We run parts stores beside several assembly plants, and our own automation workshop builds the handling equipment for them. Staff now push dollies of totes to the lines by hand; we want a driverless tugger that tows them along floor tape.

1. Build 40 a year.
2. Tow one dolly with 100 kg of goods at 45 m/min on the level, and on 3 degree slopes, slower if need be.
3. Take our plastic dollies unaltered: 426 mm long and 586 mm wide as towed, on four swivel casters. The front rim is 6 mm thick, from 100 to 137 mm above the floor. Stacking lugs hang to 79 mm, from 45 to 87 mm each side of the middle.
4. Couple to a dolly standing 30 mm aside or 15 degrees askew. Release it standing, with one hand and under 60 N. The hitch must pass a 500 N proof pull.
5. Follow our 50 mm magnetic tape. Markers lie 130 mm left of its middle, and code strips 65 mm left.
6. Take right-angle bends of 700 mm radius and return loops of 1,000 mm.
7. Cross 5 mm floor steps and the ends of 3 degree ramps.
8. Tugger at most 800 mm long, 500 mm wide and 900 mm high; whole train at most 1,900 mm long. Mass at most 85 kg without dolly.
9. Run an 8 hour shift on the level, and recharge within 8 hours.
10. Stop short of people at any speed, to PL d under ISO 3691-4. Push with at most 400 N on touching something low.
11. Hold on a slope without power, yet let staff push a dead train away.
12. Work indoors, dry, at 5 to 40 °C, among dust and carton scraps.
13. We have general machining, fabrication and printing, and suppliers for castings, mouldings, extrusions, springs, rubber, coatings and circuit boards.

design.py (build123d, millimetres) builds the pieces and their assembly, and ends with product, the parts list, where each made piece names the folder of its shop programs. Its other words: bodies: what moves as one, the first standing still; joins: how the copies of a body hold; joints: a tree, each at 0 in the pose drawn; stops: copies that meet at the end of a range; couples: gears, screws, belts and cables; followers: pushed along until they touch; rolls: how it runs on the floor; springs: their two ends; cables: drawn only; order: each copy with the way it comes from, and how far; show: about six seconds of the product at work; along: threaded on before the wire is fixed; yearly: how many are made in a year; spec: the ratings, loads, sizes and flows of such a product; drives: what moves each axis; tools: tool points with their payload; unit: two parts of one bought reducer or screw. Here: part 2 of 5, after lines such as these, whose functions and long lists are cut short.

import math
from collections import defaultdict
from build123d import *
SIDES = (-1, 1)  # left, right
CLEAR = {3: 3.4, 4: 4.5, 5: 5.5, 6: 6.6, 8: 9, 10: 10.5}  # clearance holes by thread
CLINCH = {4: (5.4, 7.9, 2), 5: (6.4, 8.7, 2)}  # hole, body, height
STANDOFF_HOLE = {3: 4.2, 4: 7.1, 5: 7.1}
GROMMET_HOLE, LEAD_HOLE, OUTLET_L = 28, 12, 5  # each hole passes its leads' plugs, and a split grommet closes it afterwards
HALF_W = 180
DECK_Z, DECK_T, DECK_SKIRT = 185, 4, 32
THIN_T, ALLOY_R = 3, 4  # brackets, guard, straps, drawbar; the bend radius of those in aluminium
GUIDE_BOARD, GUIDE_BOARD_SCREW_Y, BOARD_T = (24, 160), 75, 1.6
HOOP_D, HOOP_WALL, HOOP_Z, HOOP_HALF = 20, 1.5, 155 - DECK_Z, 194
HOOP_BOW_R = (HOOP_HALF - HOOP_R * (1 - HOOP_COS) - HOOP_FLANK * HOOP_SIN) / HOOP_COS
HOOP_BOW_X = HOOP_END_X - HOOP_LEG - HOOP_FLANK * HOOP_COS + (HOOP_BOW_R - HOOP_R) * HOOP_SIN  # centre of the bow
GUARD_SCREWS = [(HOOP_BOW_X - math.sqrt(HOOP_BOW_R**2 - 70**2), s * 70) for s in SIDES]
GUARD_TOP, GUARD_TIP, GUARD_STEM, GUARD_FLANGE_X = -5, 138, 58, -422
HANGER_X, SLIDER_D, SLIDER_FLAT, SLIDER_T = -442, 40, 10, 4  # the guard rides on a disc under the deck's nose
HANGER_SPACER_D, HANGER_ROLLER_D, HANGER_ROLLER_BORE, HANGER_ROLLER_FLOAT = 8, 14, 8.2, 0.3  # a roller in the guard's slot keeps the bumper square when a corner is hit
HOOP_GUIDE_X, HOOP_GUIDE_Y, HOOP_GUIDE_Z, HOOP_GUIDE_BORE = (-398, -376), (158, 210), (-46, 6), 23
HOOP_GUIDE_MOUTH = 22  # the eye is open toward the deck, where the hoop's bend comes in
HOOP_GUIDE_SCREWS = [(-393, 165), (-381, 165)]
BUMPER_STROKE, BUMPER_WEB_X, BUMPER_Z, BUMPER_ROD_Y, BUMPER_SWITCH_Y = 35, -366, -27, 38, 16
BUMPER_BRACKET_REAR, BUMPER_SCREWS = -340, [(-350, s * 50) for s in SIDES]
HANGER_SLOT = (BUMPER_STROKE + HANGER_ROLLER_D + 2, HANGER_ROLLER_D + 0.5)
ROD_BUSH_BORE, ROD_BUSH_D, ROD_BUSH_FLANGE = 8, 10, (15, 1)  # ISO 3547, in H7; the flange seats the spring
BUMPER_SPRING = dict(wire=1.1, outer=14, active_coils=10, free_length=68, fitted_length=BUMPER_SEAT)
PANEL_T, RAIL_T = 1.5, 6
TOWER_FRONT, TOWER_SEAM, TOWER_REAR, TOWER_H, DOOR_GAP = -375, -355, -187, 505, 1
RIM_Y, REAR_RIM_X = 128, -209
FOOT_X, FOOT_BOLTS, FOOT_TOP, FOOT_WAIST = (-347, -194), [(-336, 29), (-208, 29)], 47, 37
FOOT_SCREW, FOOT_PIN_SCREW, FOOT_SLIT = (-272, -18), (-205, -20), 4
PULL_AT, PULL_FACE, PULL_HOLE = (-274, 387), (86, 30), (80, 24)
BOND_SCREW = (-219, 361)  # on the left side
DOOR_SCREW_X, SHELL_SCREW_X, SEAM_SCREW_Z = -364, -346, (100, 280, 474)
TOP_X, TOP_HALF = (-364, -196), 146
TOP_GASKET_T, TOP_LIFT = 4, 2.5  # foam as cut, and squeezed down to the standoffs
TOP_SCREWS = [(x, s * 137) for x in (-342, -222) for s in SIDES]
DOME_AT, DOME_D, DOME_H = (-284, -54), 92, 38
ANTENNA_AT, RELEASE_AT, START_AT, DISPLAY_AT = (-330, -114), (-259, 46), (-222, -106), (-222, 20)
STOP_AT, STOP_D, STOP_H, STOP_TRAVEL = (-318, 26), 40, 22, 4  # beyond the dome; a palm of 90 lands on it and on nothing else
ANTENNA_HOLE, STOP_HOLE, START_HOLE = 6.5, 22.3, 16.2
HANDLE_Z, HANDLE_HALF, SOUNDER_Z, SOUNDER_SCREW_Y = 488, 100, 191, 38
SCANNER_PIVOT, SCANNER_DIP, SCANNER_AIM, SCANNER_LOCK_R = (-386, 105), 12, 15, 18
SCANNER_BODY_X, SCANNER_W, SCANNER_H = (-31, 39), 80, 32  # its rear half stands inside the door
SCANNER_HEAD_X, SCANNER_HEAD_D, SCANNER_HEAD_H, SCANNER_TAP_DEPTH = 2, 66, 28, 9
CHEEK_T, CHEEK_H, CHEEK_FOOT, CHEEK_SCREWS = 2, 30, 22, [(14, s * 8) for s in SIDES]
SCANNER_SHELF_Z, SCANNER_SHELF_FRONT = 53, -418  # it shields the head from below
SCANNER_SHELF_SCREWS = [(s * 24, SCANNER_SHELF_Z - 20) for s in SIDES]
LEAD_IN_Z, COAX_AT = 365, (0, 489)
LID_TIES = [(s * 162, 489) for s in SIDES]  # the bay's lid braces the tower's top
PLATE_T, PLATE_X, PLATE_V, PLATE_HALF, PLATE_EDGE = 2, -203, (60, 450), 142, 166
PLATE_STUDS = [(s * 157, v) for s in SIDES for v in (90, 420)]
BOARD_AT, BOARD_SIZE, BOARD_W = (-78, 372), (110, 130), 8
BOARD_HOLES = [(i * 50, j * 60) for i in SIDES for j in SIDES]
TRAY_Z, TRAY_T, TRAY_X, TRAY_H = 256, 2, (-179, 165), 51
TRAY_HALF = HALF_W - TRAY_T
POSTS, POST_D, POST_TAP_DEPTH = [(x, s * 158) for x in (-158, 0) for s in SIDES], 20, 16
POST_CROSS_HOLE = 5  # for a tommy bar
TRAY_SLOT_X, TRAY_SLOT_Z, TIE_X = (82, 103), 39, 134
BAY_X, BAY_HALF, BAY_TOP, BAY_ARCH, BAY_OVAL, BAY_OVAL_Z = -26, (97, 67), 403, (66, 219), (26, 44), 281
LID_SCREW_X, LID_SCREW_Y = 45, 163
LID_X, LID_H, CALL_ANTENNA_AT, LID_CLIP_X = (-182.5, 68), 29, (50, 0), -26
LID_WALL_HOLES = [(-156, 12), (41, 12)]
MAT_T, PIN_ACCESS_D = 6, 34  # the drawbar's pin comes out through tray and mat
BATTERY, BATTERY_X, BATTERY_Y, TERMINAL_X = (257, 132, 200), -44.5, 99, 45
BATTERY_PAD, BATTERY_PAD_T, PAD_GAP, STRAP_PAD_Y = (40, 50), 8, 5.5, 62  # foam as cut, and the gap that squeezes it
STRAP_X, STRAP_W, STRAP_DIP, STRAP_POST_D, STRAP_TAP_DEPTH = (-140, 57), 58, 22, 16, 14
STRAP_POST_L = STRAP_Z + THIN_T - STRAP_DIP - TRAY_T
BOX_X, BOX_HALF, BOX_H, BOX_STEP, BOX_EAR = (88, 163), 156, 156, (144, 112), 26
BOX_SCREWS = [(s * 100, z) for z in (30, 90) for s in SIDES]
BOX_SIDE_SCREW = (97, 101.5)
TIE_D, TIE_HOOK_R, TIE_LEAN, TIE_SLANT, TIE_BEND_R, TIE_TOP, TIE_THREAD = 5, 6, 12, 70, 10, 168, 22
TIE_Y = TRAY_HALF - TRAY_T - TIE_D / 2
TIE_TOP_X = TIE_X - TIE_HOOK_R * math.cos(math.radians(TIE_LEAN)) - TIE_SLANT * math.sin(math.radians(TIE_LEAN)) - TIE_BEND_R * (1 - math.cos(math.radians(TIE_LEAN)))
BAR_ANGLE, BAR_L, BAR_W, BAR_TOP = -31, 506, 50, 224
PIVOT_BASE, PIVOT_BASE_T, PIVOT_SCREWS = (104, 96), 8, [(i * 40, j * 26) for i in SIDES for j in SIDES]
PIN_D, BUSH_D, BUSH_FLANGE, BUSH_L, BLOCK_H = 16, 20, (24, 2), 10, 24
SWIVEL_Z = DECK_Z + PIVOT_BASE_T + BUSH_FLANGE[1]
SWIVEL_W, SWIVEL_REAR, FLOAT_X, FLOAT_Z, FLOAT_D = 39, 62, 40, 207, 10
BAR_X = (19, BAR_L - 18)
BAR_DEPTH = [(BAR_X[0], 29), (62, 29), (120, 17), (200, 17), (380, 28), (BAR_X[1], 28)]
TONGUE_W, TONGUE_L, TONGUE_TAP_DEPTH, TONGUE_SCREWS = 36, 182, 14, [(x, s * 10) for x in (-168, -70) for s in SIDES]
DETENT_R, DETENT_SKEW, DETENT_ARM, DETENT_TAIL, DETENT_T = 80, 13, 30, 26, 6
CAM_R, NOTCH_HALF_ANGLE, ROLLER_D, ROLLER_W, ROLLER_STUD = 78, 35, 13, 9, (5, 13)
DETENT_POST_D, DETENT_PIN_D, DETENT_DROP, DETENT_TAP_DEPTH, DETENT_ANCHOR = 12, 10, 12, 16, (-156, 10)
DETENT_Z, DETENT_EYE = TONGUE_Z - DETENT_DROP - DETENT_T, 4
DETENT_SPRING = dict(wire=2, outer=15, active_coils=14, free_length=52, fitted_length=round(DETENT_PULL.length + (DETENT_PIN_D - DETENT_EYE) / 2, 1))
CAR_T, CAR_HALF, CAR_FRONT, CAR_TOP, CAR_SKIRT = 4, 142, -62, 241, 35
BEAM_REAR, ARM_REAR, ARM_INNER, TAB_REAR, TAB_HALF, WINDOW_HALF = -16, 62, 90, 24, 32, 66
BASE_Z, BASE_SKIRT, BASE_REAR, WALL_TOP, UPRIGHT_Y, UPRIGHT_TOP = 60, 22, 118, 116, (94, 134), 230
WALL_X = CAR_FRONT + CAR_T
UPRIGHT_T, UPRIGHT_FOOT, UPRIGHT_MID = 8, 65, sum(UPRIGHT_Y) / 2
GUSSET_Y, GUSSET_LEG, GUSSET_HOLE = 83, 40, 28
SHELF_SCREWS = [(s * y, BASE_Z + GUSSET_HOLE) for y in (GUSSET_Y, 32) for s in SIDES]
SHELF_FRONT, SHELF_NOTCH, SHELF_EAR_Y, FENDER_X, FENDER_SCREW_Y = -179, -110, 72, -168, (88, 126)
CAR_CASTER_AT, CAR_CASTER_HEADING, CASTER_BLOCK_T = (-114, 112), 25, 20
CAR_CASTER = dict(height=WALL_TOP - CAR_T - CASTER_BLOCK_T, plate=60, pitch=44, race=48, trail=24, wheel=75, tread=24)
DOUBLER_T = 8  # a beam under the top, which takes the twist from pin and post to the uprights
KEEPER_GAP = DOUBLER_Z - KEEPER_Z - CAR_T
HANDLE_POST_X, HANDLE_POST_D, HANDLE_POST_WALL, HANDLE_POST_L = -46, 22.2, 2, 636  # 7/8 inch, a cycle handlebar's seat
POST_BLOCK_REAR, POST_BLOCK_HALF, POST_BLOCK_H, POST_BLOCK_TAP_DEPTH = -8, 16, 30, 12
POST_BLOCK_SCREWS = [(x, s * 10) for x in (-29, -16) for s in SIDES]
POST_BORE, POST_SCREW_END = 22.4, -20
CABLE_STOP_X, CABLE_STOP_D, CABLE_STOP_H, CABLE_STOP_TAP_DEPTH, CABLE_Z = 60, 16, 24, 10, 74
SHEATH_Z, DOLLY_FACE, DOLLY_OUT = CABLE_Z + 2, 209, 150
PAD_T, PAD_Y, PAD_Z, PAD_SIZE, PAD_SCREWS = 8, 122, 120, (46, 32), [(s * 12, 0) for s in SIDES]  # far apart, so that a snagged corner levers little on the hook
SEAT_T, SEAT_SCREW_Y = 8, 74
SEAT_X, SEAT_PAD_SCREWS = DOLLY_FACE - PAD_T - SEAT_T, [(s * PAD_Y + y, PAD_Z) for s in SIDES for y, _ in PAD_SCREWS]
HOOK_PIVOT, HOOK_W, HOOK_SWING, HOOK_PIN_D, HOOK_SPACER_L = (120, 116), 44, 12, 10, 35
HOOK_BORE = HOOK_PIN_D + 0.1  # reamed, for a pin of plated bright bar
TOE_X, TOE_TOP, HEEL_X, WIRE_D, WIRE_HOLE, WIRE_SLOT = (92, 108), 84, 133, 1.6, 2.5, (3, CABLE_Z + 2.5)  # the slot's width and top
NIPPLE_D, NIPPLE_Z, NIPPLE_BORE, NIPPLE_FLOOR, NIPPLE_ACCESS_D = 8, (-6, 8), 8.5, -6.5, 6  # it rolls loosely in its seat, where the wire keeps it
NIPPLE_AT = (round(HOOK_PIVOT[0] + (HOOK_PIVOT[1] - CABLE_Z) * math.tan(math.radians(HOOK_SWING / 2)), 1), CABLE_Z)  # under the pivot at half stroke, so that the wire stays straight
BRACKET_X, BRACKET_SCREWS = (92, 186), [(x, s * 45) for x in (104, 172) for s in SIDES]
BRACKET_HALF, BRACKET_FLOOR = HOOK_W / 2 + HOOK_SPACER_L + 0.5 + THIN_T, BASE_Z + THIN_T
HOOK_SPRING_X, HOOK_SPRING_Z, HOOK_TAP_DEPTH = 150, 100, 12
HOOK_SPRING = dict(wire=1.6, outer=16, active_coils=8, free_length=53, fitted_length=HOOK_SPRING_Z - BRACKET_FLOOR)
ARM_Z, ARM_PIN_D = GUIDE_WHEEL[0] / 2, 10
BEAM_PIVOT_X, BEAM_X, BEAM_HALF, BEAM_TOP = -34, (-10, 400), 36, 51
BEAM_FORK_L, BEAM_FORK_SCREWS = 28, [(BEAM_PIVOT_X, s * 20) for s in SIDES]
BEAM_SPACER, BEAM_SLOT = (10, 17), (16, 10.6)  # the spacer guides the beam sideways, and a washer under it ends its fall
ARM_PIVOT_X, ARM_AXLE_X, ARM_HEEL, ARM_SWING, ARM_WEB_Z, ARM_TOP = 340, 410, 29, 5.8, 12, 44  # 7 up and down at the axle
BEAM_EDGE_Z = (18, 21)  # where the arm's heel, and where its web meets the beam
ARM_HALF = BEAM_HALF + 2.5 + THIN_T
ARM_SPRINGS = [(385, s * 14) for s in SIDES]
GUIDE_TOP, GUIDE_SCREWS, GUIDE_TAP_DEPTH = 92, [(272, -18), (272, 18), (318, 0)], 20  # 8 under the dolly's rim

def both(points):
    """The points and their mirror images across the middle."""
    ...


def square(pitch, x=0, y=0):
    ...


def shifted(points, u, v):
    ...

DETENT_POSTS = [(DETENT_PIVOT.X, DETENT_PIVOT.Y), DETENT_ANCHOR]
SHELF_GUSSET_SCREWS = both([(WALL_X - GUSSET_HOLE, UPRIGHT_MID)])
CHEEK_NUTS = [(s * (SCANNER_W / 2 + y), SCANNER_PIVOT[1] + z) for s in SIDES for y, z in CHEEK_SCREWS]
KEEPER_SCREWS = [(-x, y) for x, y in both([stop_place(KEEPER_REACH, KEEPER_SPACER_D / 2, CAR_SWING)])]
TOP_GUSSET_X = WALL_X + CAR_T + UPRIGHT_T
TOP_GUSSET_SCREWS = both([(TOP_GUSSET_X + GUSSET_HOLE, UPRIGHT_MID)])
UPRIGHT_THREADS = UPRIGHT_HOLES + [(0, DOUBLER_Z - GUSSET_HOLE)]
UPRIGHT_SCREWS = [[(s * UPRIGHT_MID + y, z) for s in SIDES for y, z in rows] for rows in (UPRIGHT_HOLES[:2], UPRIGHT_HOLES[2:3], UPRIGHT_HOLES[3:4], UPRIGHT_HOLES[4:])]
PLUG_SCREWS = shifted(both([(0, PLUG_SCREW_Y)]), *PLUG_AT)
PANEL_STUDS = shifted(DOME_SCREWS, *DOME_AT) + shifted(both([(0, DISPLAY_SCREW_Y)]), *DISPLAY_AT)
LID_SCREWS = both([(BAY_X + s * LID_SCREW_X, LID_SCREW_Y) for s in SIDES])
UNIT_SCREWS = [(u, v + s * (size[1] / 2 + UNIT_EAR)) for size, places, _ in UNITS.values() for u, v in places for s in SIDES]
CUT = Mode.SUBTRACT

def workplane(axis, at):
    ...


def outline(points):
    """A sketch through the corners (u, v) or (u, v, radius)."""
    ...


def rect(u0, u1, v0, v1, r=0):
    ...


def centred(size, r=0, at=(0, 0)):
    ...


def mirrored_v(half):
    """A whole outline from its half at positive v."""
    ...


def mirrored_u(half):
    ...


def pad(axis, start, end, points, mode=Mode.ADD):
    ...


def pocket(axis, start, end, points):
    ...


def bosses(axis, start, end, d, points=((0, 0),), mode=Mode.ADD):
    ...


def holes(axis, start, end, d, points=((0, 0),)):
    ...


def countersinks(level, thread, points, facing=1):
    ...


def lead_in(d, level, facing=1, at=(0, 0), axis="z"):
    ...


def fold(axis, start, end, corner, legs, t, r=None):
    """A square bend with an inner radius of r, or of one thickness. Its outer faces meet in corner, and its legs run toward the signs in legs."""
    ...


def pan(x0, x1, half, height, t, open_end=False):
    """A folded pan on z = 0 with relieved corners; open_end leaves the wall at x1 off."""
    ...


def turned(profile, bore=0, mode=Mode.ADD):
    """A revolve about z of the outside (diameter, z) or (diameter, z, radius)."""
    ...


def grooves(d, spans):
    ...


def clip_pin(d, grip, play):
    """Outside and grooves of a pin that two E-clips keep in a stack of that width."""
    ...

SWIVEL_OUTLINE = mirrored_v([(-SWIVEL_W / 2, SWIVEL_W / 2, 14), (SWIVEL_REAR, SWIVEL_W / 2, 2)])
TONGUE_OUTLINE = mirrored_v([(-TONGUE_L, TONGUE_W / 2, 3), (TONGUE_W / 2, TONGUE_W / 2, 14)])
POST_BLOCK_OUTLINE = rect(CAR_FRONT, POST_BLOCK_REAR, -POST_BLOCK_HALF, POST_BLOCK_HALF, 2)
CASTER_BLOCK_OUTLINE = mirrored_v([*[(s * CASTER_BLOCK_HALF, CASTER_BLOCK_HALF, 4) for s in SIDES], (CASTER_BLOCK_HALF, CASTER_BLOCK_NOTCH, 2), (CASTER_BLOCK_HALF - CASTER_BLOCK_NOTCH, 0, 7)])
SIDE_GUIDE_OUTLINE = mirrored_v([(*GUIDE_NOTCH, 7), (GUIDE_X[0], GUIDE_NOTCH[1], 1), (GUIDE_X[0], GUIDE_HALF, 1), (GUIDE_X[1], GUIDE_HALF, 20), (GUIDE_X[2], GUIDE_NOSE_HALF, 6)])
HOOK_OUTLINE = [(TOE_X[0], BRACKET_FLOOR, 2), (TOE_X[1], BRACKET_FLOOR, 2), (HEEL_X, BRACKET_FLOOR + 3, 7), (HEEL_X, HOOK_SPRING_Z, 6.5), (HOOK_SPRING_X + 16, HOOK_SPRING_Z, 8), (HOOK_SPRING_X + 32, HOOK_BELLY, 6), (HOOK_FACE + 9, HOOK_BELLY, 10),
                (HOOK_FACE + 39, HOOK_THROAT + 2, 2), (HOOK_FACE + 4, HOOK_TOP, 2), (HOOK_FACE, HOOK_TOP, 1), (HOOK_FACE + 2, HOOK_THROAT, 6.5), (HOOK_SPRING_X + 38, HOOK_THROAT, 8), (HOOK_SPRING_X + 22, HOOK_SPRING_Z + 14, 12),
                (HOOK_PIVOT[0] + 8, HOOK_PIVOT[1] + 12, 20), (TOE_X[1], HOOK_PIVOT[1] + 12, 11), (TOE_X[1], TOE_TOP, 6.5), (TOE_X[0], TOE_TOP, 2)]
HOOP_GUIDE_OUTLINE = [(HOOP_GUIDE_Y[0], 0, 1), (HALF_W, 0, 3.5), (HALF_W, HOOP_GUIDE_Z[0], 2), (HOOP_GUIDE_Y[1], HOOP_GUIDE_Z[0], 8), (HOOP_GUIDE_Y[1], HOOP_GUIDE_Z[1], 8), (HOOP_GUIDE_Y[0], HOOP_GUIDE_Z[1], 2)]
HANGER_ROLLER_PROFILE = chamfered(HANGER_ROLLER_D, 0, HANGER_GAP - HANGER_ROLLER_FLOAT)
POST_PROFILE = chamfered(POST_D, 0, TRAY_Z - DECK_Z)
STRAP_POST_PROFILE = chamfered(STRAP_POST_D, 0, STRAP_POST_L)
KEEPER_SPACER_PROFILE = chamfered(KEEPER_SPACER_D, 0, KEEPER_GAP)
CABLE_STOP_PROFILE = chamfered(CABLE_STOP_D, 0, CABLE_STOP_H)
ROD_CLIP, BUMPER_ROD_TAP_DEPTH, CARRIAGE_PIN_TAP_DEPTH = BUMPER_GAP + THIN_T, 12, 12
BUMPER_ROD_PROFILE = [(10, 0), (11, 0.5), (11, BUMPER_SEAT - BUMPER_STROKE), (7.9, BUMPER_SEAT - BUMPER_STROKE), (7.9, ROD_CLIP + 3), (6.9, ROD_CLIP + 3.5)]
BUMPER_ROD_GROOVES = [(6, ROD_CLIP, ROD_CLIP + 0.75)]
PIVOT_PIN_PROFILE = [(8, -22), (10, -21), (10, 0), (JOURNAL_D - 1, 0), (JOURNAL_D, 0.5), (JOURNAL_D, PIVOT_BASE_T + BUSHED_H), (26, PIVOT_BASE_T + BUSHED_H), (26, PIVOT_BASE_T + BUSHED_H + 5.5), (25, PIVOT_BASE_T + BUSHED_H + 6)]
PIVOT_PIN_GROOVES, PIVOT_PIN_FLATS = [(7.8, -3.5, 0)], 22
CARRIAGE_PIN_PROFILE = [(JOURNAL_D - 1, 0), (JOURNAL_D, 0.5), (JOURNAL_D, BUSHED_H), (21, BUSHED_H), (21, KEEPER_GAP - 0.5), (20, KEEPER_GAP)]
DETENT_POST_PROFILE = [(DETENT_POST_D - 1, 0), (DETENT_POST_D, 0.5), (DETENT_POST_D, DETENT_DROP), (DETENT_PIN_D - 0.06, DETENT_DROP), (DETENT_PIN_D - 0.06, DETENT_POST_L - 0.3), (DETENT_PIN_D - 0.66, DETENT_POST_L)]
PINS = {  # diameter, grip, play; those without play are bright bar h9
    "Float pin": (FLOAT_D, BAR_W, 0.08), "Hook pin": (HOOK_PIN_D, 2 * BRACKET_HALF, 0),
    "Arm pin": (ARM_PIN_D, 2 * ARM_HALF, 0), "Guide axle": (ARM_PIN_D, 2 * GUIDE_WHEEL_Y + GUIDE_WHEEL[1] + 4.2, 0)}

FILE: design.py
def make_front_guard():
    t, nose, low = THIN_T, round(HOOP_BOW_X - HOOP_BOW_R - HOOP_D / 2), BUMPER_Z - 12
    with BuildPart() as guard:
        pad("z", GUARD_TOP - t, GUARD_TOP, mirrored_v([(nose - 6, 0, 420), (nose + 15, GUARD_TIP - 10, 30), (nose + 40, GUARD_TIP + 6, 5), (nose + 46, GUARD_STEM, 14), (GUARD_FLANGE_X - 2 * t, GUARD_STEM)]))
        fold("y", -GUARD_STEM, GUARD_STEM, (GUARD_FLANGE_X, GUARD_TOP), (-1, -1), t)
        pad("x", GUARD_FLANGE_X - t, GUARD_FLANGE_X, mirrored_u([(GUARD_STEM, GUARD_TOP - 2 * t), (GUARD_STEM, low, 4)]))
        holes("z", GUARD_TOP - t, GUARD_TOP, CLEAR[5], GUARD_SCREWS)
        pocket("z", GUARD_TOP - t, GUARD_TOP, centred(HANGER_SLOT, HANGER_SLOT[1] / 2, (HANGER_X - BUMPER_STROKE / 2, 0)))
        holes("x", GUARD_FLANGE_X - t, GUARD_FLANGE_X, CLEAR[5], [(s * BUMPER_ROD_Y, BUMPER_Z) for s in SIDES])
    return guard.part


def make_bumper_slider():
    with BuildPart() as slider:
        bosses("z", 0, SLIDER_T, SLIDER_D)
        pocket("z", 0, SLIDER_T, rect(SLIDER_FLAT, SLIDER_D, -SLIDER_D, SLIDER_D))  # clears the guard's flange
        holes("z", 0, SLIDER_T, CLEAR[4])
    return slider.part


def make_hanger_roller():
    with BuildPart() as roller:
        turned(HANGER_ROLLER_PROFILE, HANGER_ROLLER_BORE)
    return roller.part


def make_bumper_bracket():
    t, half = THIN_T, GUARD_STEM + 4
    with BuildPart() as bracket:
        pad("z", -DECK_T - t, -DECK_T, mirrored_v([(BUMPER_WEB_X + 2 * t, half), (BUMPER_BRACKET_REAR, half, 4)]))
        fold("y", -half, half, (BUMPER_WEB_X, -DECK_T), (1, -1), t)
        pad("x", BUMPER_WEB_X, BUMPER_WEB_X + t, mirrored_u([(half, -DECK_T - 2 * t), (half, BUMPER_Z - 16, 4)]))
        holes("z", -DECK_T - t, -DECK_T, CLEAR[5], BUMPER_SCREWS)
        holes("x", BUMPER_WEB_X, BUMPER_WEB_X + t, ROD_BUSH_D, [(s * BUMPER_ROD_Y, BUMPER_Z) for s in SIDES])
        holes("x", BUMPER_WEB_X, BUMPER_WEB_X + t, 12, [(s * BUMPER_SWITCH_Y, BUMPER_Z) for s in SIDES])
    return bracket.part


def make_bumper_rod():
    with BuildPart() as rod:
        turned(BUMPER_ROD_PROFILE)
        grooves(8, BUMPER_ROD_GROOVES)
        holes("z", 0, BUMPER_ROD_TAP_DEPTH, 5)
    return rod.part


def make_hoop_guide():
    """x counts from its middle."""
    half = (HOOP_GUIDE_X[1] - HOOP_GUIDE_X[0]) / 2
    with BuildPart() as guide:
        pad("x", -half, half, HOOP_GUIDE_OUTLINE)
        holes("x", -half, half, HOOP_GUIDE_BORE, [(HOOP_HALF, HOOP_Z)])
        for s in SIDES:
            lead_in(HOOP_GUIDE_BORE, s * half, s, (HOOP_HALF, HOOP_Z), "x")
        pocket("x", -half, half, rect(HALF_W, HOOP_HALF, HOOP_Z - HOOP_GUIDE_MOUTH / 2, HOOP_Z + HOOP_GUIDE_MOUTH / 2))
        holes("z", 0, HOOP_GUIDE_Z[1], CLEAR[4], shifted(HOOP_GUIDE_SCREWS, -sum(HOOP_GUIDE_X) / 2, 0))
    return guide.part


def make_spring(sizes):
    with BuildPart() as spring:
        turned([(sizes["outer"], 0), (sizes["outer"], sizes["fitted_length"])], sizes["outer"] - 2 * sizes["wire"])
    return spring.part


def make_bumper_spring():
    return make_spring(BUMPER_SPRING)


# ---------------------------------------------------------------- Tower


def make_tower_shell():
    t, b, relief = PANEL_T, 2 * PANEL_T, 3 * PANEL_T
    with BuildPart() as shell:
        pad("x", TOWER_REAR - t, TOWER_REAR, mirrored_u([(HALF_W - b, 0), (HALF_W - b, TOWER_H), (RIM_Y + t, TOWER_H), (RIM_Y + t, TOWER_H - relief), (RIM_Y - 0.5, TOWER_H - relief), (RIM_Y - 0.5, TOWER_H - b)]))
        fold("y", 0.5 - RIM_Y, RIM_Y - 0.5, (TOWER_REAR, TOWER_H), (-1, -1), t)
        pad("z", TOWER_H - t, TOWER_H, rect(REAR_RIM_X, TOWER_REAR - b, 0.5 - RIM_Y, RIM_Y - 0.5))
        for s in SIDES:
            fold("z", 0, TOWER_H - relief, (TOWER_REAR, s * HALF_W), (-1, -s), t)
            pad("y", s * HALF_W, s * (HALF_W - t), [(TOWER_SEAM, 0), (TOWER_REAR - b, 0), (TOWER_REAR - b, TOWER_H - relief), (TOWER_REAR - relief, TOWER_H - relief), (TOWER_REAR - relief, TOWER_H - b), (TOWER_SEAM, TOWER_H - b)])
            fold("x", TOWER_SEAM, TOWER_REAR - relief, (s * HALF_W, TOWER_H), (-s, -1), t)
            pad("z", TOWER_H - t, TOWER_H, rect(TOWER_SEAM, TOWER_REAR - relief, s * RIM_Y, s * (HALF_W - b)))
        pocket("y", -HALF_W, HALF_W, centred(PULL_HOLE, 2, PULL_AT))
        pocket("y", -HALF_W, HALF_W, rect(FOOT_X[0] + 6, FOOT_X[1] - 12, -FOOT_SLIT, FOOT_SLIT, 2))
        holes("y", -HALF_W, HALF_W, CLEAR[8], FOOT_BOLTS)
        holes("y", -HALF_W, HALF_W, CLEAR[4], [(SHELL_SCREW_X, z) for z in SEAM_SCREW_Z])
        holes("y", -HALF_W, 0, CLEAR[4], [BOND_SCREW])
        holes("z", TOWER_H - t, TOWER_H, STANDOFF_HOLE[4], TOP_SCREWS)
        holes("x", TOWER_REAR - t, TOWER_REAR, STANDOFF_HOLE[5], LID_TIES)
        holes("x", TOWER_REAR - t, TOWER_REAR, 5, PLATE_STUDS)
        holes("x", TOWER_REAR - t, TOWER_REAR, GROMMET_HOLE, [(0, LEAD_IN_Z)])
        holes("x", TOWER_REAR - t, TOWER_REAR, LEAD_HOLE, [COAX_AT])
    return shell.part


def make_tower_door():
    """x runs down from the tower's top, z into the tower."""
    t, pivot, body, head = PANEL_T, TOWER_H - SCANNER_PIVOT[1], SCANNER_W / 2 + 2, SCANNER_HEAD_D / 2 + 2
    shoulder = pivot + SCANNER_H / 2 + 2
    with BuildPart() as door:
        pan(0, TOWER_H - 1, HALF_W, TOWER_SEAM - TOWER_FRONT - DOOR_GAP, t, open_end=True)
        holes("y", -HALF_W, HALF_W, CLEAR[4], [(TOWER_H - z, DOOR_SCREW_X - TOWER_FRONT) for z in SEAM_SCREW_Z])
        holes("z", 0, t, CLEAR[4], both([(TOWER_H - HANDLE_Z, HANDLE_HALF), (TOWER_H - SOUNDER_Z, SOUNDER_SCREW_Y)]))
        holes("z", 0, t, CLINCH[4][0], [(TOWER_H - z, y) for y, z in SCANNER_SHELF_SCREWS + CHEEK_NUTS])
        holes("z", 0, t, LEAD_HOLE, [(TOWER_H - SOUNDER_Z, 0)])
        pocket("z", 0, t, mirrored_v([(pivot - SCANNER_H / 2 - 6, body, 2), (shoulder, body, 2), (shoulder, head, 2), (shoulder + SCANNER_HEAD_H, head, 3)]))
    return door.part


def make_door_rail():
    with BuildPart() as rail:
        pad("y", 0, RAIL_T, rect(DOOR_SCREW_X - 7, SHELL_SCREW_X + 7, SEAM_SCREW_Z[0] - 14, SEAM_SCREW_Z[-1] + 14, 3))
        holes("y", 0, RAIL_T, 4, [(x, z) for x in (DOOR_SCREW_X, SHELL_SCREW_X) for z in SEAM_SCREW_Z])
    return rail.part


def make_foot_strip():
    front, rear = FOOT_X
    with BuildPart() as strip:
        pad("y", 0, THIN_T, [(front, -9, 2), (front + 13, -9, 2), (front + 13, 4, 2), (FOOT_SCREW[0] - 15, 4, 2), (FOOT_SCREW[0] - 15, -29, 4), (FOOT_SCREW[0] + 15, -29, 4), (FOOT_SCREW[0] + 15, 4, 2), (rear - 19, 4, 2),
                             (rear - 19, -29, 4), (rear, -29, 4), (rear, FOOT_TOP, 4), (rear - 36, FOOT_TOP, 3), (rear - 40, FOOT_WAIST, 3), (front + 39, FOOT_WAIST, 3), (front + 35, FOOT_TOP, 3), (front, FOOT_TOP, 4)])
        holes("y", 0, THIN_T, CLEAR[8], FOOT_BOLTS)
        holes("y", 0, THIN_T, CLEAR[6], [FOOT_SCREW])
        holes("y", 0, THIN_T, CLEAR[5], [FOOT_PIN_SCREW])
    return strip.part


def make_top_gasket():
    with BuildPart() as gasket:
        pad("z", 0, TOP_GASKET_T, rect(*TOP_X, -TOP_HALF, TOP_HALF, 4))
        pocket("z", 0, TOP_GASKET_T, rect(TOP_X[0] + 8, REAR_RIM_X, -RIM_Y, RIM_Y, 3))
        holes("z", 0, TOP_GASKET_T, STANDOFF_HOLE[4] + 0.4, TOP_SCREWS)
    return gasket.part


def make_top_panel():
    t = PANEL_T
    with BuildPart() as panel:
        pad("z", 0, t, rect(*TOP_X, -TOP_HALF, TOP_HALF, 4))
        holes("z", 0, t, CLEAR[4], TOP_SCREWS + PANEL_STUDS)
        holes("z", 0, t, LEAD_HOLE, [DOME_AT, DISPLAY_AT])
        for d, at in ((ANTENNA_HOLE, ANTENNA_AT), (STOP_HOLE, STOP_AT), (START_HOLE, START_AT), (START_HOLE, RELEASE_AT)):
            holes("z", 0, t, d, [at])
    return panel.part


def make_scanner_shelf():
    t, b, half, top = THIN_T, THIN_T + ALLOY_R, 34, SCANNER_SHELF_Z
    with BuildPart() as shelf:
        pad("z", top - t, top, mirrored_v([(SCANNER_SHELF_FRONT, half, 24), (TOWER_FRONT - b, half)]))
        fold("y", -half, half, (TOWER_FRONT, top), (-1, -1), t, ALLOY_R)
        pad("x", TOWER_FRONT - t, TOWER_FRONT, mirrored_u([(half, top - b), (half, top - 30, 4)]))
        holes("x", TOWER_FRONT - t, TOWER_FRONT, CLEAR[4], SCANNER_SHELF_SCREWS)
    return shelf.part

def make_scanner_cheek():
    """Its origin is the pivot, on the scanner's side. The slot runs both ways, so that one shape serves left and right."""
    t, half, door = CHEEK_T, CHEEK_H / 2, TOWER_FRONT - SCANNER_PIVOT[0]
    with BuildPart() as cheek:
        pad("y", 0, t, mirrored_v([(-SCANNER_LOCK_R - 7, half, 8), (door - 2 * t, half)]))
        fold("z", -half, half, (door, 0), (-1, 1), t)
        pad("x", door - t, door, mirrored_v([(2 * t, half), (CHEEK_FOOT, half, 3)]))
        holes("y", 0, t, CLEAR[4])
        with BuildSketch(workplane("y", t)):
            with BuildLine(mode=Mode.PRIVATE):
                arc = CenterArc((0, 0), SCANNER_LOCK_R, 180 - SCANNER_AIM, 2 * SCANNER_AIM)
            SlotArc(arc, CLEAR[4])
        extrude(amount=t, mode=CUT)
        holes("x", door - t, door, CLEAR[4], CHEEK_SCREWS)
    return cheek.part


def make_electronics_plate():
    t, back = PLATE_T, PLATE_X - TOWER_REAR + PANEL_T
    with BuildPart() as plate:
        pad("z", -t, 0, rect(2 * t - PLATE_HALF, PLATE_HALF - 2 * t, *PLATE_V))
        for s in SIDES:
            fold("y", *PLATE_V, (s * PLATE_HALF, 0), (-s, -1), t)
            pad("x", s * PLATE_HALF, s * (PLATE_HALF - t), rect(*PLATE_V, back + 2 * t, -2 * t))
            fold("y", *PLATE_V, (s * (PLATE_HALF - t), back), (s, 1), t)
            pad("z", back, back + t, [(s * (PLATE_HALF + t), PLATE_V[0]), (s * PLATE_EDGE, PLATE_V[0], 3), (s * PLATE_EDGE, PLATE_V[1], 3), (s * (PLATE_HALF + t), PLATE_V[1])])
        holes("z", back, back + t, 6.5, PLATE_STUDS)
        holes("z", -t, 0, CLINCH[4][0], UNIT_SCREWS)
        holes("z", -t, 0, STANDOFF_HOLE[3], shifted(BOARD_HOLES, *BOARD_AT))
        holes("z", -t, 0, GROMMET_HOLE, [(0, LEAD_IN_Z)])
    return plate.part


def make_controller_board():
    with BuildPart() as board:
        pad("z", 0, BOARD_T, centred(BOARD_SIZE))
        holes("z", 0, BOARD_T, 3.2, BOARD_HOLES)
    return board.part


# ---------------------------------------------------------------- Battery bay


def make_tray_post():
    length = POST_PROFILE[-1][1]
    with BuildPart() as post:
        turned(POST_PROFILE)
        holes("z", 0, POST_TAP_DEPTH, 8)
        holes("z", length - POST_TAP_DEPTH, length, 8)
        holes("y", -POST_D, POST_D, POST_CROSS_HOLE, [(0, length / 2)])
    return post.part


def make_battery_tray():
    with BuildPart() as tray:
        pan(*TRAY_X, TRAY_HALF, TRAY_H, TRAY_T)
        pocket("y", -HALF_W, HALF_W, centred((50, 5), 2.5, (BAY_X, TRAY_SLOT_Z)))
        for x in TRAY_SLOT_X:
            pocket("y", -HALF_W, HALF_W, centred((4, 12), 2, (x, TRAY_SLOT_Z)))
        holes("y", -HALF_W, HALF_W, CLEAR[6], [(TIE_X, TRAY_SLOT_Z)])
        holes("z", 0, TRAY_T, PIN_ACCESS_D)
        holes("z", 0, TRAY_T, CLEAR[8], POSTS)
        holes("z", 0, TRAY_T, CLEAR[6], [(x, 0) for x in STRAP_X])
        holes("x", TRAY_X[1] - TRAY_T, TRAY_X[1], CLEAR[4], BOX_SCREWS[:2])
    return tray.part


def make_bay_side():
    """x counts from its middle; its outer face lies at y = 0."""
    t, (foot, top), (arch, crown) = TRAY_T, BAY_HALF, BAY_ARCH
    with BuildPart() as side:
        pad("y", 0, t, mirrored_u([(arch / 2, crown, 30), (arch / 2, 2), (foot, 2), (foot, TRAY_H), (top, BAY_TOP - 2 * t)]))
        fold("x", -top, top, (0, BAY_TOP), (1, -1), t)
        pad("z", BAY_TOP - t, BAY_TOP, mirrored_u([(top, 2 * t), (top, 30, 4)]))
        pocket("y", 0, t, centred(BAY_OVAL, BAY_OVAL[0] / 2, (0, BAY_OVAL_Z)))
        holes("z", BAY_TOP - t, BAY_TOP, CLINCH[5][0], [(s * LID_SCREW_X, HALF_W - LID_SCREW_Y) for s in SIDES])
    return side.part


def make_bay_lid():
    with BuildPart() as lid:
        pan(*LID_X, HALF_W, LID_H, PANEL_T)
        holes("z", 0, PANEL_T, CLEAR[5], LID_SCREWS)
        holes("z", 0, PANEL_T, ANTENNA_HOLE, [CALL_ANTENNA_AT])
        holes("y", 0, HALF_W, 7, LID_WALL_HOLES)
        for d, points in ((LEAD_HOLE, [COAX_AT]), (CLEAR[5] + 0.5, LID_TIES)):
            holes("x", LID_X[0], LID_X[0] + PANEL_T, d, shifted(points, 0, DECK_Z - TRAY_Z - BAY_TOP))
    return lid.part


def make_battery_mat():
    with BuildPart() as mat:
        pad("z", 0, MAT_T, rect(TRAY_X[0] + 6, BOX_X[0] - 1, 6 - TRAY_HALF, TRAY_HALF - 6, 4))
        holes("z", 0, MAT_T, PIN_ACCESS_D)
        holes("z", 0, MAT_T, 18, POSTS + [(x, 0) for x in STRAP_X])
    return mat.part


def make_battery_pad():
    with BuildPart() as cushion:
        pad("z", 0, BATTERY_PAD_T, centred(BATTERY_PAD, 4))
    return cushion.part


def make_strap_post():
    with BuildPart() as post:
        turned(STRAP_POST_PROFILE)
        holes("z", 0, STRAP_TAP_DEPTH, 6)
        holes("z", STRAP_POST_L - STRAP_TAP_DEPTH, STRAP_POST_L, 6)
    return post.part


def make_battery_strap():
    """z = 0 is the face that presses on the pads. Its dip and its lips keep the batteries apart and together."""
    t, r, half = THIN_T, ALLOY_R, STRAP_W / 2
    inner, outer = BATTERY_Y - BATTERY[1] / 2 - 1.5, BATTERY_Y + BATTERY[1] / 2 + 1.5
    with BuildPart() as strap:
        pad("z", t - STRAP_DIP, 2 * t - STRAP_DIP, rect(-half, half, t + r - inner, inner - t - r))
        for s in SIDES:
            fold("x", -half, half, (s * inner, t - STRAP_DIP), (-s, 1), t, r)
            pad("y", s * inner, s * (inner - t), rect(-half, half, 2 * t + r - STRAP_DIP, -r))
            fold("x", -half, half, (s * (inner - t), t), (s, -1), t, r)
            pad("z", 0, t, rect(-half, half, s * (inner + r), s * (outer - r)))
            fold("x", -half, half, (s * (outer + t), t), (-s, -1), t, r)
            pad("y", s * outer, s * (outer + t), mirrored_u([(half, -r), (half, t - STRAP_DIP, 3)]))
        holes("z", t - STRAP_DIP, 0, CLEAR[6])
        holes("z", 0, t, CLEAR[4], PLUG_SCREWS)
        countersinks(0, 4, PLUG_SCREWS, facing=-1)
    return strap.part


def make_rear_box():
    t, (front, rear), (step_x, step_z), low = TRAY_T, BOX_X, BOX_STEP, 3 * TRAY_T
    with BuildPart() as box:
        pad("x", rear - t, rear, rect(2 * t - BOX_HALF, BOX_HALF - 2 * t, low, step_z))
        for s in SIDES:
            fold("z", low, step_z, (rear, s * BOX_HALF), (-1, -s), t)
            pad("y", s * BOX_HALF, s * (BOX_HALF - t), [(front, TRAY_T), (rear - 4 * t, TRAY_T), (rear - 4 * t, low), (rear - 2 * t, low), (rear - 2 * t, step_z), (step_x, step_z, 3), (step_x, BOX_H - 2 * t), (front, BOX_H - 2 * t)])
            fold("x", front, step_x, (s * (BOX_HALF - t), BOX_H), (s, -1), t)
            pad("z", BOX_H - t, BOX_H, [(front, s * (BOX_HALF + t)), (step_x, s * (BOX_HALF + t)), (step_x, s * (BOX_HALF + BOX_EAR), 4), (front, s * (BOX_HALF + BOX_EAR), 4)])
        holes("z", BOX_H - t, BOX_H, CLEAR[6], both([(TIE_TOP_X, TIE_Y)]))
        holes("x", rear - t, rear, CLEAR[4], BOX_SCREWS)
        holes("y", -BOX_HALF, BOX_HALF, CLEAR[4], [BOX_SIDE_SCREW])
        for z in (step_z - 19, step_z - 2):  # vents
            pocket("y", -BOX_HALF, BOX_HALF, centred((40, 3), 1.5, (front + 28, z)))
    return box.part


def tie_rod_start():
    """The hook's tip and the way the rod heads from there, in x and z about the hook's screw."""
    lean = math.radians(TIE_LEAN)
    heading = Vector(math.sin(lean), 0, -math.cos(lean))
    return Vector(math.cos(lean), 0, math.sin(lean)) * TIE_HOOK_R - heading * 2 * TIE_D, heading


def make_tie_rod():
    tip, heading = tie_rod_start()
    with BuildPart() as rod:
        with BuildLine(Plane.XZ) as path:
            run = PolarLine((tip.X, tip.Z), 2 * TIE_D, TIE_LEAN - 90)
            run = JernArc(run @ 1, run % 1, TIE_HOOK_R, -180)
            run = PolarLine(run @ 1, TIE_SLANT, TIE_LEAN + 90)
            run = JernArc(run @ 1, run % 1, TIE_BEND_R, -TIE_LEAN)
            Line(run @ 1, ((run @ 1).X, TIE_TOP - TRAY_SLOT_Z))
        with BuildSketch(Plane(tip, z_dir=heading)):
            Circle(TIE_D / 2)
        sweep(path=path.line)
    return rod.part


# ---------------------------------------------------------------- Drawbar


def make_pivot_base():
    with BuildPart() as base:
        pad("z", 0, PIVOT_BASE_T, centred(PIVOT_BASE, 8))
        holes("z", 0, PIVOT_BASE_T, PIN_D)
        holes("z", 0, PIVOT_BASE_T, CLEAR[6], PIVOT_SCREWS)
        countersinks(PIVOT_BASE_T, 6, PIVOT_SCREWS)
    return base.part


def make_pivot_pin():
    head = PIVOT_PIN_PROFILE[-3][1]
    with BuildPart() as pin:
        turned(PIVOT_PIN_PROFILE)
        grooves(10, PIVOT_PIN_GROOVES)
        for s in SIDES:  # for a 22 spanner
            pocket("z", head + 2, head + 10, rect(-20, 20, s * PIVOT_PIN_FLATS / 2, s * 20))
    return pin.part


def bush_seat():
    holes("z", 0, BLOCK_H, BUSH_D)  # H7 for two flanged bushes
    lead_in(BUSH_D, BLOCK_H)
    lead_in(BUSH_D, 0, -1)


def make_swivel_block():
    with BuildPart() as block:
        pad("z", 0, BLOCK_H, SWIVEL_OUTLINE)
        bush_seat()
        holes("y", -SWIVEL_W, SWIVEL_W, FLOAT_D, [(FLOAT_X, FLOAT_Z - SWIVEL_Z)])
    return block.part


def make_clip_pin(name):
    profile, spans = clip_pin(*PINS[name])
    with BuildPart() as pin:
        turned(profile)
        grooves(PINS[name][0], spans)
    return pin.part


def make_float_pin():
    return make_clip_pin("Float pin")


def make_drawbar():
    """A folded channel; z = 0 is its top."""
    t, half = THIN_T, BAR_W / 2
    with BuildPart() as bar:
        pad("z", -t, 0, rect(*BAR_X, 2 * t - half, half - 2 * t))
        for s in SIDES:
            fold("x", *BAR_X, (s * half, 0), (-s, -1), t)
            pad("y", s * half, s * (half - t), [(BAR_X[0], -2 * t), *[(x, -depth, 6) for x, depth in BAR_DEPTH], (BAR_X[1], -2 * t)])
        holes("y", -half, half, FLOAT_D, [(FLOAT_X, FLOAT_Z - BAR_TOP)])
        holes("z", -t, 0, CLEAR[6], shifted(TONGUE_SCREWS, BAR_L, 0))
    return bar.part


def make_drawbar_tongue():
    with BuildPart() as tongue:
        pad("z", 0, BLOCK_H, TONGUE_OUTLINE)
        bush_seat()
        holes("z", BLOCK_H - TONGUE_TAP_DEPTH, BLOCK_H, 6, TONGUE_SCREWS)
        holes("z", 0, DETENT_TAP_DEPTH, 6, DETENT_POSTS)
    return tongue.part


def make_detent_post():
    """z runs down from the tongue. One carries the lever, and one the spring's loop."""
    with BuildPart() as post:
        turned(DETENT_POST_PROFILE, CLEAR[6])
    return post.part


def make_detent_lever():
    """Its origin is the pivot; the roller stands at -y, and the spring pulls on its tail."""
    with BuildPart() as lever:
        pad("z", 0, DETENT_T, [(-7, -DETENT_ARM - 7, 6), (7, -DETENT_ARM - 7, 6), (10, 0, 20), (5, DETENT_TAIL + 5, 4), (-5, DETENT_TAIL + 5, 4), (-10, 0, 20)])
        holes("z", 0, DETENT_T, DETENT_PIN_D)
        holes("z", 0, DETENT_T, ROLLER_STUD[0], [(0, -DETENT_ARM)])
        holes("z", 0, DETENT_T, DETENT_EYE, [(0, DETENT_TAIL)])
    return lever.part


def make_detent_spring():
    return make_spring(DETENT_SPRING)


# ---------------------------------------------------------------- Hitch carriage


def make_carriage_base():
    t, b, under = CAR_T, 2 * CAR_T, BASE_Z - CAR_T
    wall = UPRIGHT_Y[1] - t
    with BuildPart() as base:
        pad("z", under, BASE_Z, mirrored_v([(WALL_X + b, wall), (WALL_X + b + t, wall, 3), (WALL_X + b + t, CAR_HALF - b), (BASE_REAR, CAR_HALF - b), (BASE_REAR, BRACKET_HALF, 12), (BRACKET_X[1], BRACKET_HALF, 4)]))
        fold("y", -wall, wall, (WALL_X, under), (1, 1), t)
        pad("x", WALL_X, WALL_X + t, mirrored_u([(wall, under + b), (wall, under + b + t), (UPRIGHT_Y[1], under + b + t), (UPRIGHT_Y[1], UPRIGHT_TOP, 3), (UPRIGHT_Y[0], UPRIGHT_TOP, 3), (UPRIGHT_Y[0], WALL_TOP, 4)]))
        for s in SIDES:
            fold("x", WALL_X + b + t, BASE_REAR, (s * CAR_HALF, BASE_Z), (-s, -1), t)
            pad("y", s * CAR_HALF, s * (CAR_HALF - t), [(WALL_X + b + t, BASE_Z - b), (WALL_X + b + t, BASE_Z - BASE_SKIRT, 2), (BASE_REAR, BASE_Z - BASE_SKIRT, 2), (BASE_REAR, BASE_Z - b)])
        holes("x", WALL_X, WALL_X + t, CLEAR[6], sum(UPRIGHT_SCREWS, SHELF_SCREWS))
        holes("x", WALL_X, WALL_X + t, LEAD_HOLE, [(0, SHEATH_Z)])
        holes("z", under, BASE_Z, CLEAR[6], both([(WALL_X + t + GUSSET_HOLE, GUSSET_Y)]) + BRACKET_SCREWS + [(HOOK_SPRING_X, 0)])
        holes("z", under, BASE_Z, CLEAR[5], [(CABLE_STOP_X, 0)] + BEAM_FORK_SCREWS)
        countersinks(BASE_Z, 5, BEAM_FORK_SCREWS)
    return base.part


def make_upright():
    half = (UPRIGHT_Y[1] - UPRIGHT_Y[0]) / 2
    with BuildPart() as upright:
        pad("x", 0, UPRIGHT_T, rect(-half, half, UPRIGHT_FOOT, UPRIGHT_TOP, 3))
        holes("x", 0, UPRIGHT_T, 6, UPRIGHT_THREADS)
    return upright.part


def make_carriage_top():
    t, b, under, low = CAR_T, 2 * CAR_T, CAR_TOP - CAR_T, CAR_TOP - CAR_SKIRT
    front, rear, side, flat = CAR_FRONT + b, ARM_REAR - b, CAR_HALF - b - t, CAR_HALF - b
    with BuildPart() as top:
        pad("z", under, CAR_TOP, mirrored_v([(CAR_FRONT, WINDOW_HALF - 24, 6), (front + t, WINDOW_HALF - 14, 12), (front + t, WINDOW_HALF, t), (front, WINDOW_HALF), (front, side), (front + t, side), (front + t, flat), (rear - t, flat), (rear - t, side),
                                             (rear, side), (rear, ARM_INNER), (BEAM_REAR, ARM_INNER, 4), (BEAM_REAR, TAB_HALF, 4), (TAB_REAR, TAB_HALF, 8)]))
        for s in SIDES:
            fold("x", front + t, rear - t, (s * CAR_HALF, CAR_TOP), (-s, -1), t)
            pad("y", s * CAR_HALF, s * (CAR_HALF - t), [(front + t, CAR_TOP - b), (front + t, CAR_TOP - b - t), (CAR_FRONT, CAR_TOP - b - t), (CAR_FRONT, low, 2), (rear - t, low, 2), (rear - t, CAR_TOP - b)])
            fold("y", s * WINDOW_HALF, s * side, (CAR_FRONT, CAR_TOP), (1, -1), t)
            pad("x", CAR_FRONT, CAR_FRONT + t, [(s * WINDOW_HALF, CAR_TOP - b), (s * WINDOW_HALF, low, 2), (s * side, low, 2), (s * side, CAR_TOP - b)])
            fold("y", s * ARM_INNER, s * side, (ARM_REAR, CAR_TOP), (-1, -1), t)
            pad("x", ARM_REAR - t, ARM_REAR, [(s * ARM_INNER, CAR_TOP - b), (s * ARM_INNER, low, 2), (s * CAR_HALF, low, 2), (s * CAR_HALF, CAR_TOP - b - t), (s * side, CAR_TOP - b - t), (s * side, CAR_TOP - b)])
        holes("x", CAR_FRONT, CAR_FRONT + t, CLEAR[6], UPRIGHT_SCREWS[0])
        holes("x", ARM_REAR - t, ARM_REAR, 10, [(s * (ARM_INNER + 14), low + 11) for s in SIDES])
        holes("z", under, CAR_TOP, CLEAR[8])
        holes("z", under, CAR_TOP, CLEAR[6], KEEPER_SCREWS + POST_BLOCK_SCREWS)
    return top.part


def make_top_doubler():
    front, notch, rear, (inner, outer) = CAR_FRONT + 2 * CAR_T, TOP_GUSSET_X + 0.5, TOP_GUSSET_X + GUSSET_LEG + 2, UPRIGHT_Y
    with BuildPart() as doubler:
        pad("z", 0, DOUBLER_T, mirrored_v([(front, inner - 10, 4), (notch, inner - 2, 4), (notch, outer - 6, 4), (rear, outer - 6, 4), (rear, inner + 6, 4), (BEAM_REAR, ARM_INNER, 4), (BEAM_REAR, TAB_HALF, 4), (TAB_REAR - 6, TAB_HALF - 14, 10)]))
        holes("z", 0, DOUBLER_T, 6, TOP_GUSSET_SCREWS)
        holes("z", 0, DOUBLER_T, CLEAR[8])
        holes("z", 0, DOUBLER_T, CLEAR[6], KEEPER_SCREWS + POST_BLOCK_SCREWS)
    return doubler.part


def make_keeper_plate():
    """Its front edge is the detent's cam."""
    (x, y), half = KEEPER_SCREWS[1], math.radians(NOTCH_HALF_ANGLE)
    root = DETENT_R - ROLLER_D / 2 / math.sin(half)  # where the notch's flanks meet
    with BuildPart() as keeper:
        with BuildSketch() as plate:
            Circle(CAM_R)
            add(outline(mirrored_v([(-2 * CAM_R, y + 11), (x + 11, y + 11, 9), (18, 16, 14)])), mode=Mode.INTERSECT)
            add(outline(mirrored_v([(-root, 0, 2), (-root - CAM_R, CAM_R * math.tan(half))])), rotation=DETENT_SKEW, mode=CUT)
            fillet([corner for corner in plate.vertices() if math.isclose(math.hypot(corner.X, corner.Y), CAM_R)], 3)
        extrude(amount=CAR_T)
        holes("z", 0, CAR_T, CLEAR[8])
        holes("z", 0, CAR_T, CLEAR[6], KEEPER_SCREWS)
    return keeper.part


def make_keeper_spacer():
    with BuildPart() as spacer:
        turned(KEEPER_SPACER_PROFILE, CLEAR[6])
    return spacer.part


def make_carriage_pin():
    with BuildPart() as pin:
        turned(CARRIAGE_PIN_PROFILE)
        holes("z", 0, CARRIAGE_PIN_TAP_DEPTH, 8)
        holes("z", KEEPER_GAP - CARRIAGE_PIN_TAP_DEPTH, KEEPER_GAP, 8)
    return pin.part


def make_caster_shelf():
    t, b, under, span = CAR_T, 2 * CAR_T, WALL_TOP - CAR_T, UPRIGHT_Y[1]
    with BuildPart() as shelf:
        pad("z", under, WALL_TOP, mirrored_v([(SHELF_NOTCH, SHELF_EAR_Y - 40, 10), (SHELF_FRONT, SHELF_EAR_Y, 6), (SHELF_FRONT, CAR_HALF, 5), (WALL_X - b - 2 * t, CAR_HALF), (WALL_X - b, span)]))
        fold("y", -span, span, (WALL_X, WALL_TOP), (-1, -1), t)
        pad("x", CAR_FRONT, WALL_X, mirrored_u([(span, WALL_TOP - b), (span, WALL_TOP - 38, 4), (16, WALL_TOP - 38, 2), (12, WALL_TOP - 28, 4)]))
        holes("x", CAR_FRONT, WALL_X, CLEAR[6], SHELF_SCREWS + UPRIGHT_SCREWS[1])
        holes("z", under, WALL_TOP, CLEAR[6], both(square(CAR_CASTER["pitch"], *CAR_CASTER_AT) + [(FENDER_X, y) for y in FENDER_SCREW_Y]))
        holes("z", under, WALL_TOP, 6, SHELF_GUSSET_SCREWS)
    return shelf.part


def make_caster_block():
    with BuildPart() as block:
        pad("z", 0, CASTER_BLOCK_T, CASTER_BLOCK_OUTLINE)
        holes("z", 0, CASTER_BLOCK_T, CLEAR[6], square(CAR_CASTER["pitch"]))
    return block.part


def make_shelf_fender():
    pitch = FENDER_SCREW_Y[1] - FENDER_SCREW_Y[0]
    with BuildPart() as fender:
        pad("z", 0, CAR_T, centred((28, pitch + 30), 5))
        holes("z", 0, CAR_T, CLEAR[6], both([(0, pitch / 2)]))
    return fender.part


def make_post_block():
    with BuildPart() as block:
        pad("z", 0, POST_BLOCK_H, POST_BLOCK_OUTLINE)
        holes("z", 0, POST_BLOCK_H, POST_BORE, [(HANDLE_POST_X, 0)])
        lead_in(POST_BORE, POST_BLOCK_H, at=(HANDLE_POST_X, 0))
        holes("z", 0, POST_BLOCK_TAP_DEPTH, 6, POST_BLOCK_SCREWS)
        holes("x", CAR_FRONT, HANDLE_POST_X, CLEAR[6], [(0, POST_BLOCK_H / 2)])
        holes("x", HANDLE_POST_X, POST_SCREW_END, 6, [(0, POST_BLOCK_H / 2)])
    return block.part


def make_handle_post():
    with BuildPart() as post:
        turned([(HANDLE_POST_D, 0), (HANDLE_POST_D, HANDLE_POST_L)], HANDLE_POST_D - 2 * HANDLE_POST_WALL)
        holes("x", -HANDLE_POST_D, HANDLE_POST_D, CLEAR[6], [(0, POST_BLOCK_H / 2)])
    return post.part


def make_cable_stop():
    with BuildPart() as stop:
        turned(CABLE_STOP_PROFILE)
        holes("z", 0, CABLE_STOP_TAP_DEPTH, 5)
        holes("z", 0, CABLE_Z - BASE_Z, 4.2)
        holes("x", -CABLE_STOP_D, CABLE_STOP_D, 6, [(0, CABLE_Z - BASE_Z)])
    return stop.part


def make_dolly_seat():
    with BuildPart() as seat:
        pad("x", SEAT_X, SEAT_X + SEAT_T, centred((2 * PAD_Y + PAD_SIZE[0], PAD_SIZE[1]), 4, (0, PAD_Z)))
        holes("x", SEAT_X, SEAT_X + SEAT_T, 5, SEAT_PAD_SCREWS)
        holes("x", SEAT_X, SEAT_X + SEAT_T, 6, [(s * SEAT_SCREW_Y, PAD_Z) for s in SIDES])
    return seat.part


def make_seat_pad():
    with BuildPart() as seat_pad:
        pad("z", 0, PAD_T, centred(PAD_SIZE, 4))
        holes("z", 0, PAD_T, CLEAR[5], PAD_SCREWS)
        countersinks(PAD_T, 5, PAD_SCREWS)
    return seat_pad.part


def make_side_guide():
    """One wedge, which passes under the dolly's rim and leads in between its stacking lugs."""
    with BuildPart() as guide:
        pad("z", BEAM_TOP, GUIDE_TOP, SIDE_GUIDE_OUTLINE)
        holes("z", BEAM_TOP, BEAM_TOP + GUIDE_TAP_DEPTH, 6, GUIDE_SCREWS)
    return guide.part

def make_hook():
    """y is the height above the floor, and z runs across. The pivot lies above the catching face, so that the pull holds the hook shut. The dolly's rim rides up its ramp."""
    with BuildPart() as hook:
        pad("z", -HOOK_W / 2, HOOK_W / 2, HOOK_OUTLINE)
        holes("z", -HOOK_W, HOOK_W, HOOK_BORE, [HOOK_PIVOT])
        for s in SIDES:
            lead_in(HOOK_BORE, s * HOOK_W / 2, s, HOOK_PIVOT)
        holes("z", NIPPLE_FLOOR, HOOK_W, NIPPLE_BORE, [NIPPLE_AT])
        lead_in(NIPPLE_BORE, HOOK_W / 2, at=NIPPLE_AT)
        pocket("z", -WIRE_SLOT[0] / 2, WIRE_SLOT[0] / 2, rect(TOE_X[0], HEEL_X, BRACKET_FLOOR, WIRE_SLOT[1]))  # the wire touches nothing but its nipple
        holes("y", HOOK_SPRING_Z, HOOK_SPRING_Z + HOOK_TAP_DEPTH, 6, [(HOOK_SPRING_X, 0)])
    return hook.part


def make_hook_bracket():
    """One U, reamed in line. Its floor stops the hook both ways, and its walls back the seat."""
    t, b, half, (front, rear) = THIN_T, 2 * THIN_T, BRACKET_HALF, BRACKET_X
    low, high, end = PAD_Z - PAD_SIZE[1] / 2, PAD_Z + PAD_SIZE[1] / 2, SEAT_X - b
    with BuildPart() as bracket:
        pad("z", BASE_Z, BRACKET_FLOOR, rect(front, rear, b - half, half - b))
        for s in SIDES:
            fold("x", front, rear, (s * half, BASE_Z), (-s, 1), t)
            pad("y", s * half, s * (half - t), [(front, BASE_Z + b), (rear, BASE_Z + b), (rear, BASE_Z + 2 * b), (end - b, low - b, 3), (end - b, low, 2), (end, low), (end, high), (HOOK_PIVOT[0] - 12, high, 12), (front, BASE_Z + 2 * b, 4)])
            fold("z", low, high, (SEAT_X, s * (half - t)), (-1, s), t)
            pad("x", SEAT_X - t, SEAT_X, [(s * (half + t), low), (s * (SEAT_SCREW_Y + 10), low, 4), (s * (SEAT_SCREW_Y + 10), high, 4), (s * (half + t), high)])
        holes("y", -half, half, HOOK_BORE, [HOOK_PIVOT])
        holes("y", -half, 0, NIPPLE_ACCESS_D, [NIPPLE_AT])  # for the key that tightens the nipple
        holes("x", SEAT_X - t, SEAT_X, CLEAR[6], [(s * SEAT_SCREW_Y, PAD_Z) for s in SIDES])
        holes("z", BASE_Z, BRACKET_FLOOR, CLEAR[6], BRACKET_SCREWS + [(HOOK_SPRING_X, 0)])
    return bracket.part


def make_hook_pin():
    return make_clip_pin("Hook pin")


def make_hook_spring():
    return make_spring(HOOK_SPRING)


def make_beam_fork():
    t, b, top, front, rear = THIN_T, 2 * THIN_T, BASE_Z - CAR_T, BEAM_PIVOT_X - BEAM_FORK_L / 2, BEAM_PIVOT_X + BEAM_FORK_L / 2
    with BuildPart() as fork:
        pad("z", top - t, top, rect(front, rear, b - ARM_HALF, ARM_HALF - b))
        for s in SIDES:
            fold("x", front, rear, (s * ARM_HALF, top), (-s, -1), t)
            pad("y", s * ARM_HALF, s * (ARM_HALF - t), [(front, top - b), (front, ARM_Z - 11, 10), (rear, ARM_Z - 11, 10), (rear, top - b)])
        holes("y", -ARM_HALF, ARM_HALF, ARM_PIN_D + 0.3, [(BEAM_PIVOT_X, ARM_Z)])
        holes("z", top - t, top, CLEAR[5], BEAM_FORK_SCREWS)
    return fork.part


def make_tail_beam():
    t, b, (front, rear), (heel, end), nose = THIN_T, THIN_T + ALLOY_R, BEAM_X, BEAM_EDGE_Z, BEAM_PIVOT_X - 11
    with BuildPart() as beam:
        pad("z", BEAM_TOP - t, BEAM_TOP, rect(front, rear, b - BEAM_HALF, BEAM_HALF - b))
        for s in SIDES:
            fold("x", front, rear, (s * BEAM_HALF, BEAM_TOP), (-s, -1), t, ALLOY_R)
            pad("y", s * BEAM_HALF, s * (BEAM_HALF - t), [(front, BEAM_TOP - b), (front, ARM_Z + 9), (nose, ARM_Z + 9, 8), (nose, ARM_Z - 10, 8), (HOOK_SPRING_X, heel), (ARM_PIVOT_X - 15, heel), (rear, end), (rear, BEAM_TOP - b)])
        holes("y", -BEAM_HALF, BEAM_HALF, ARM_PIN_D + 0.3, [(BEAM_PIVOT_X, ARM_Z), (ARM_PIVOT_X, ARM_Z)])
        pocket("z", BEAM_TOP - t, BEAM_TOP, centred(BEAM_SLOT, BEAM_SLOT[1] / 2, (HOOK_SPRING_X, 0)))
        holes("z", BEAM_TOP - t, BEAM_TOP, 20, [(CABLE_STOP_X, 0)])  # reaches the cable stop's screw
        holes("z", BEAM_TOP - t, BEAM_TOP, CLEAR[6], GUIDE_SCREWS + ARM_SPRINGS)
    return beam.part
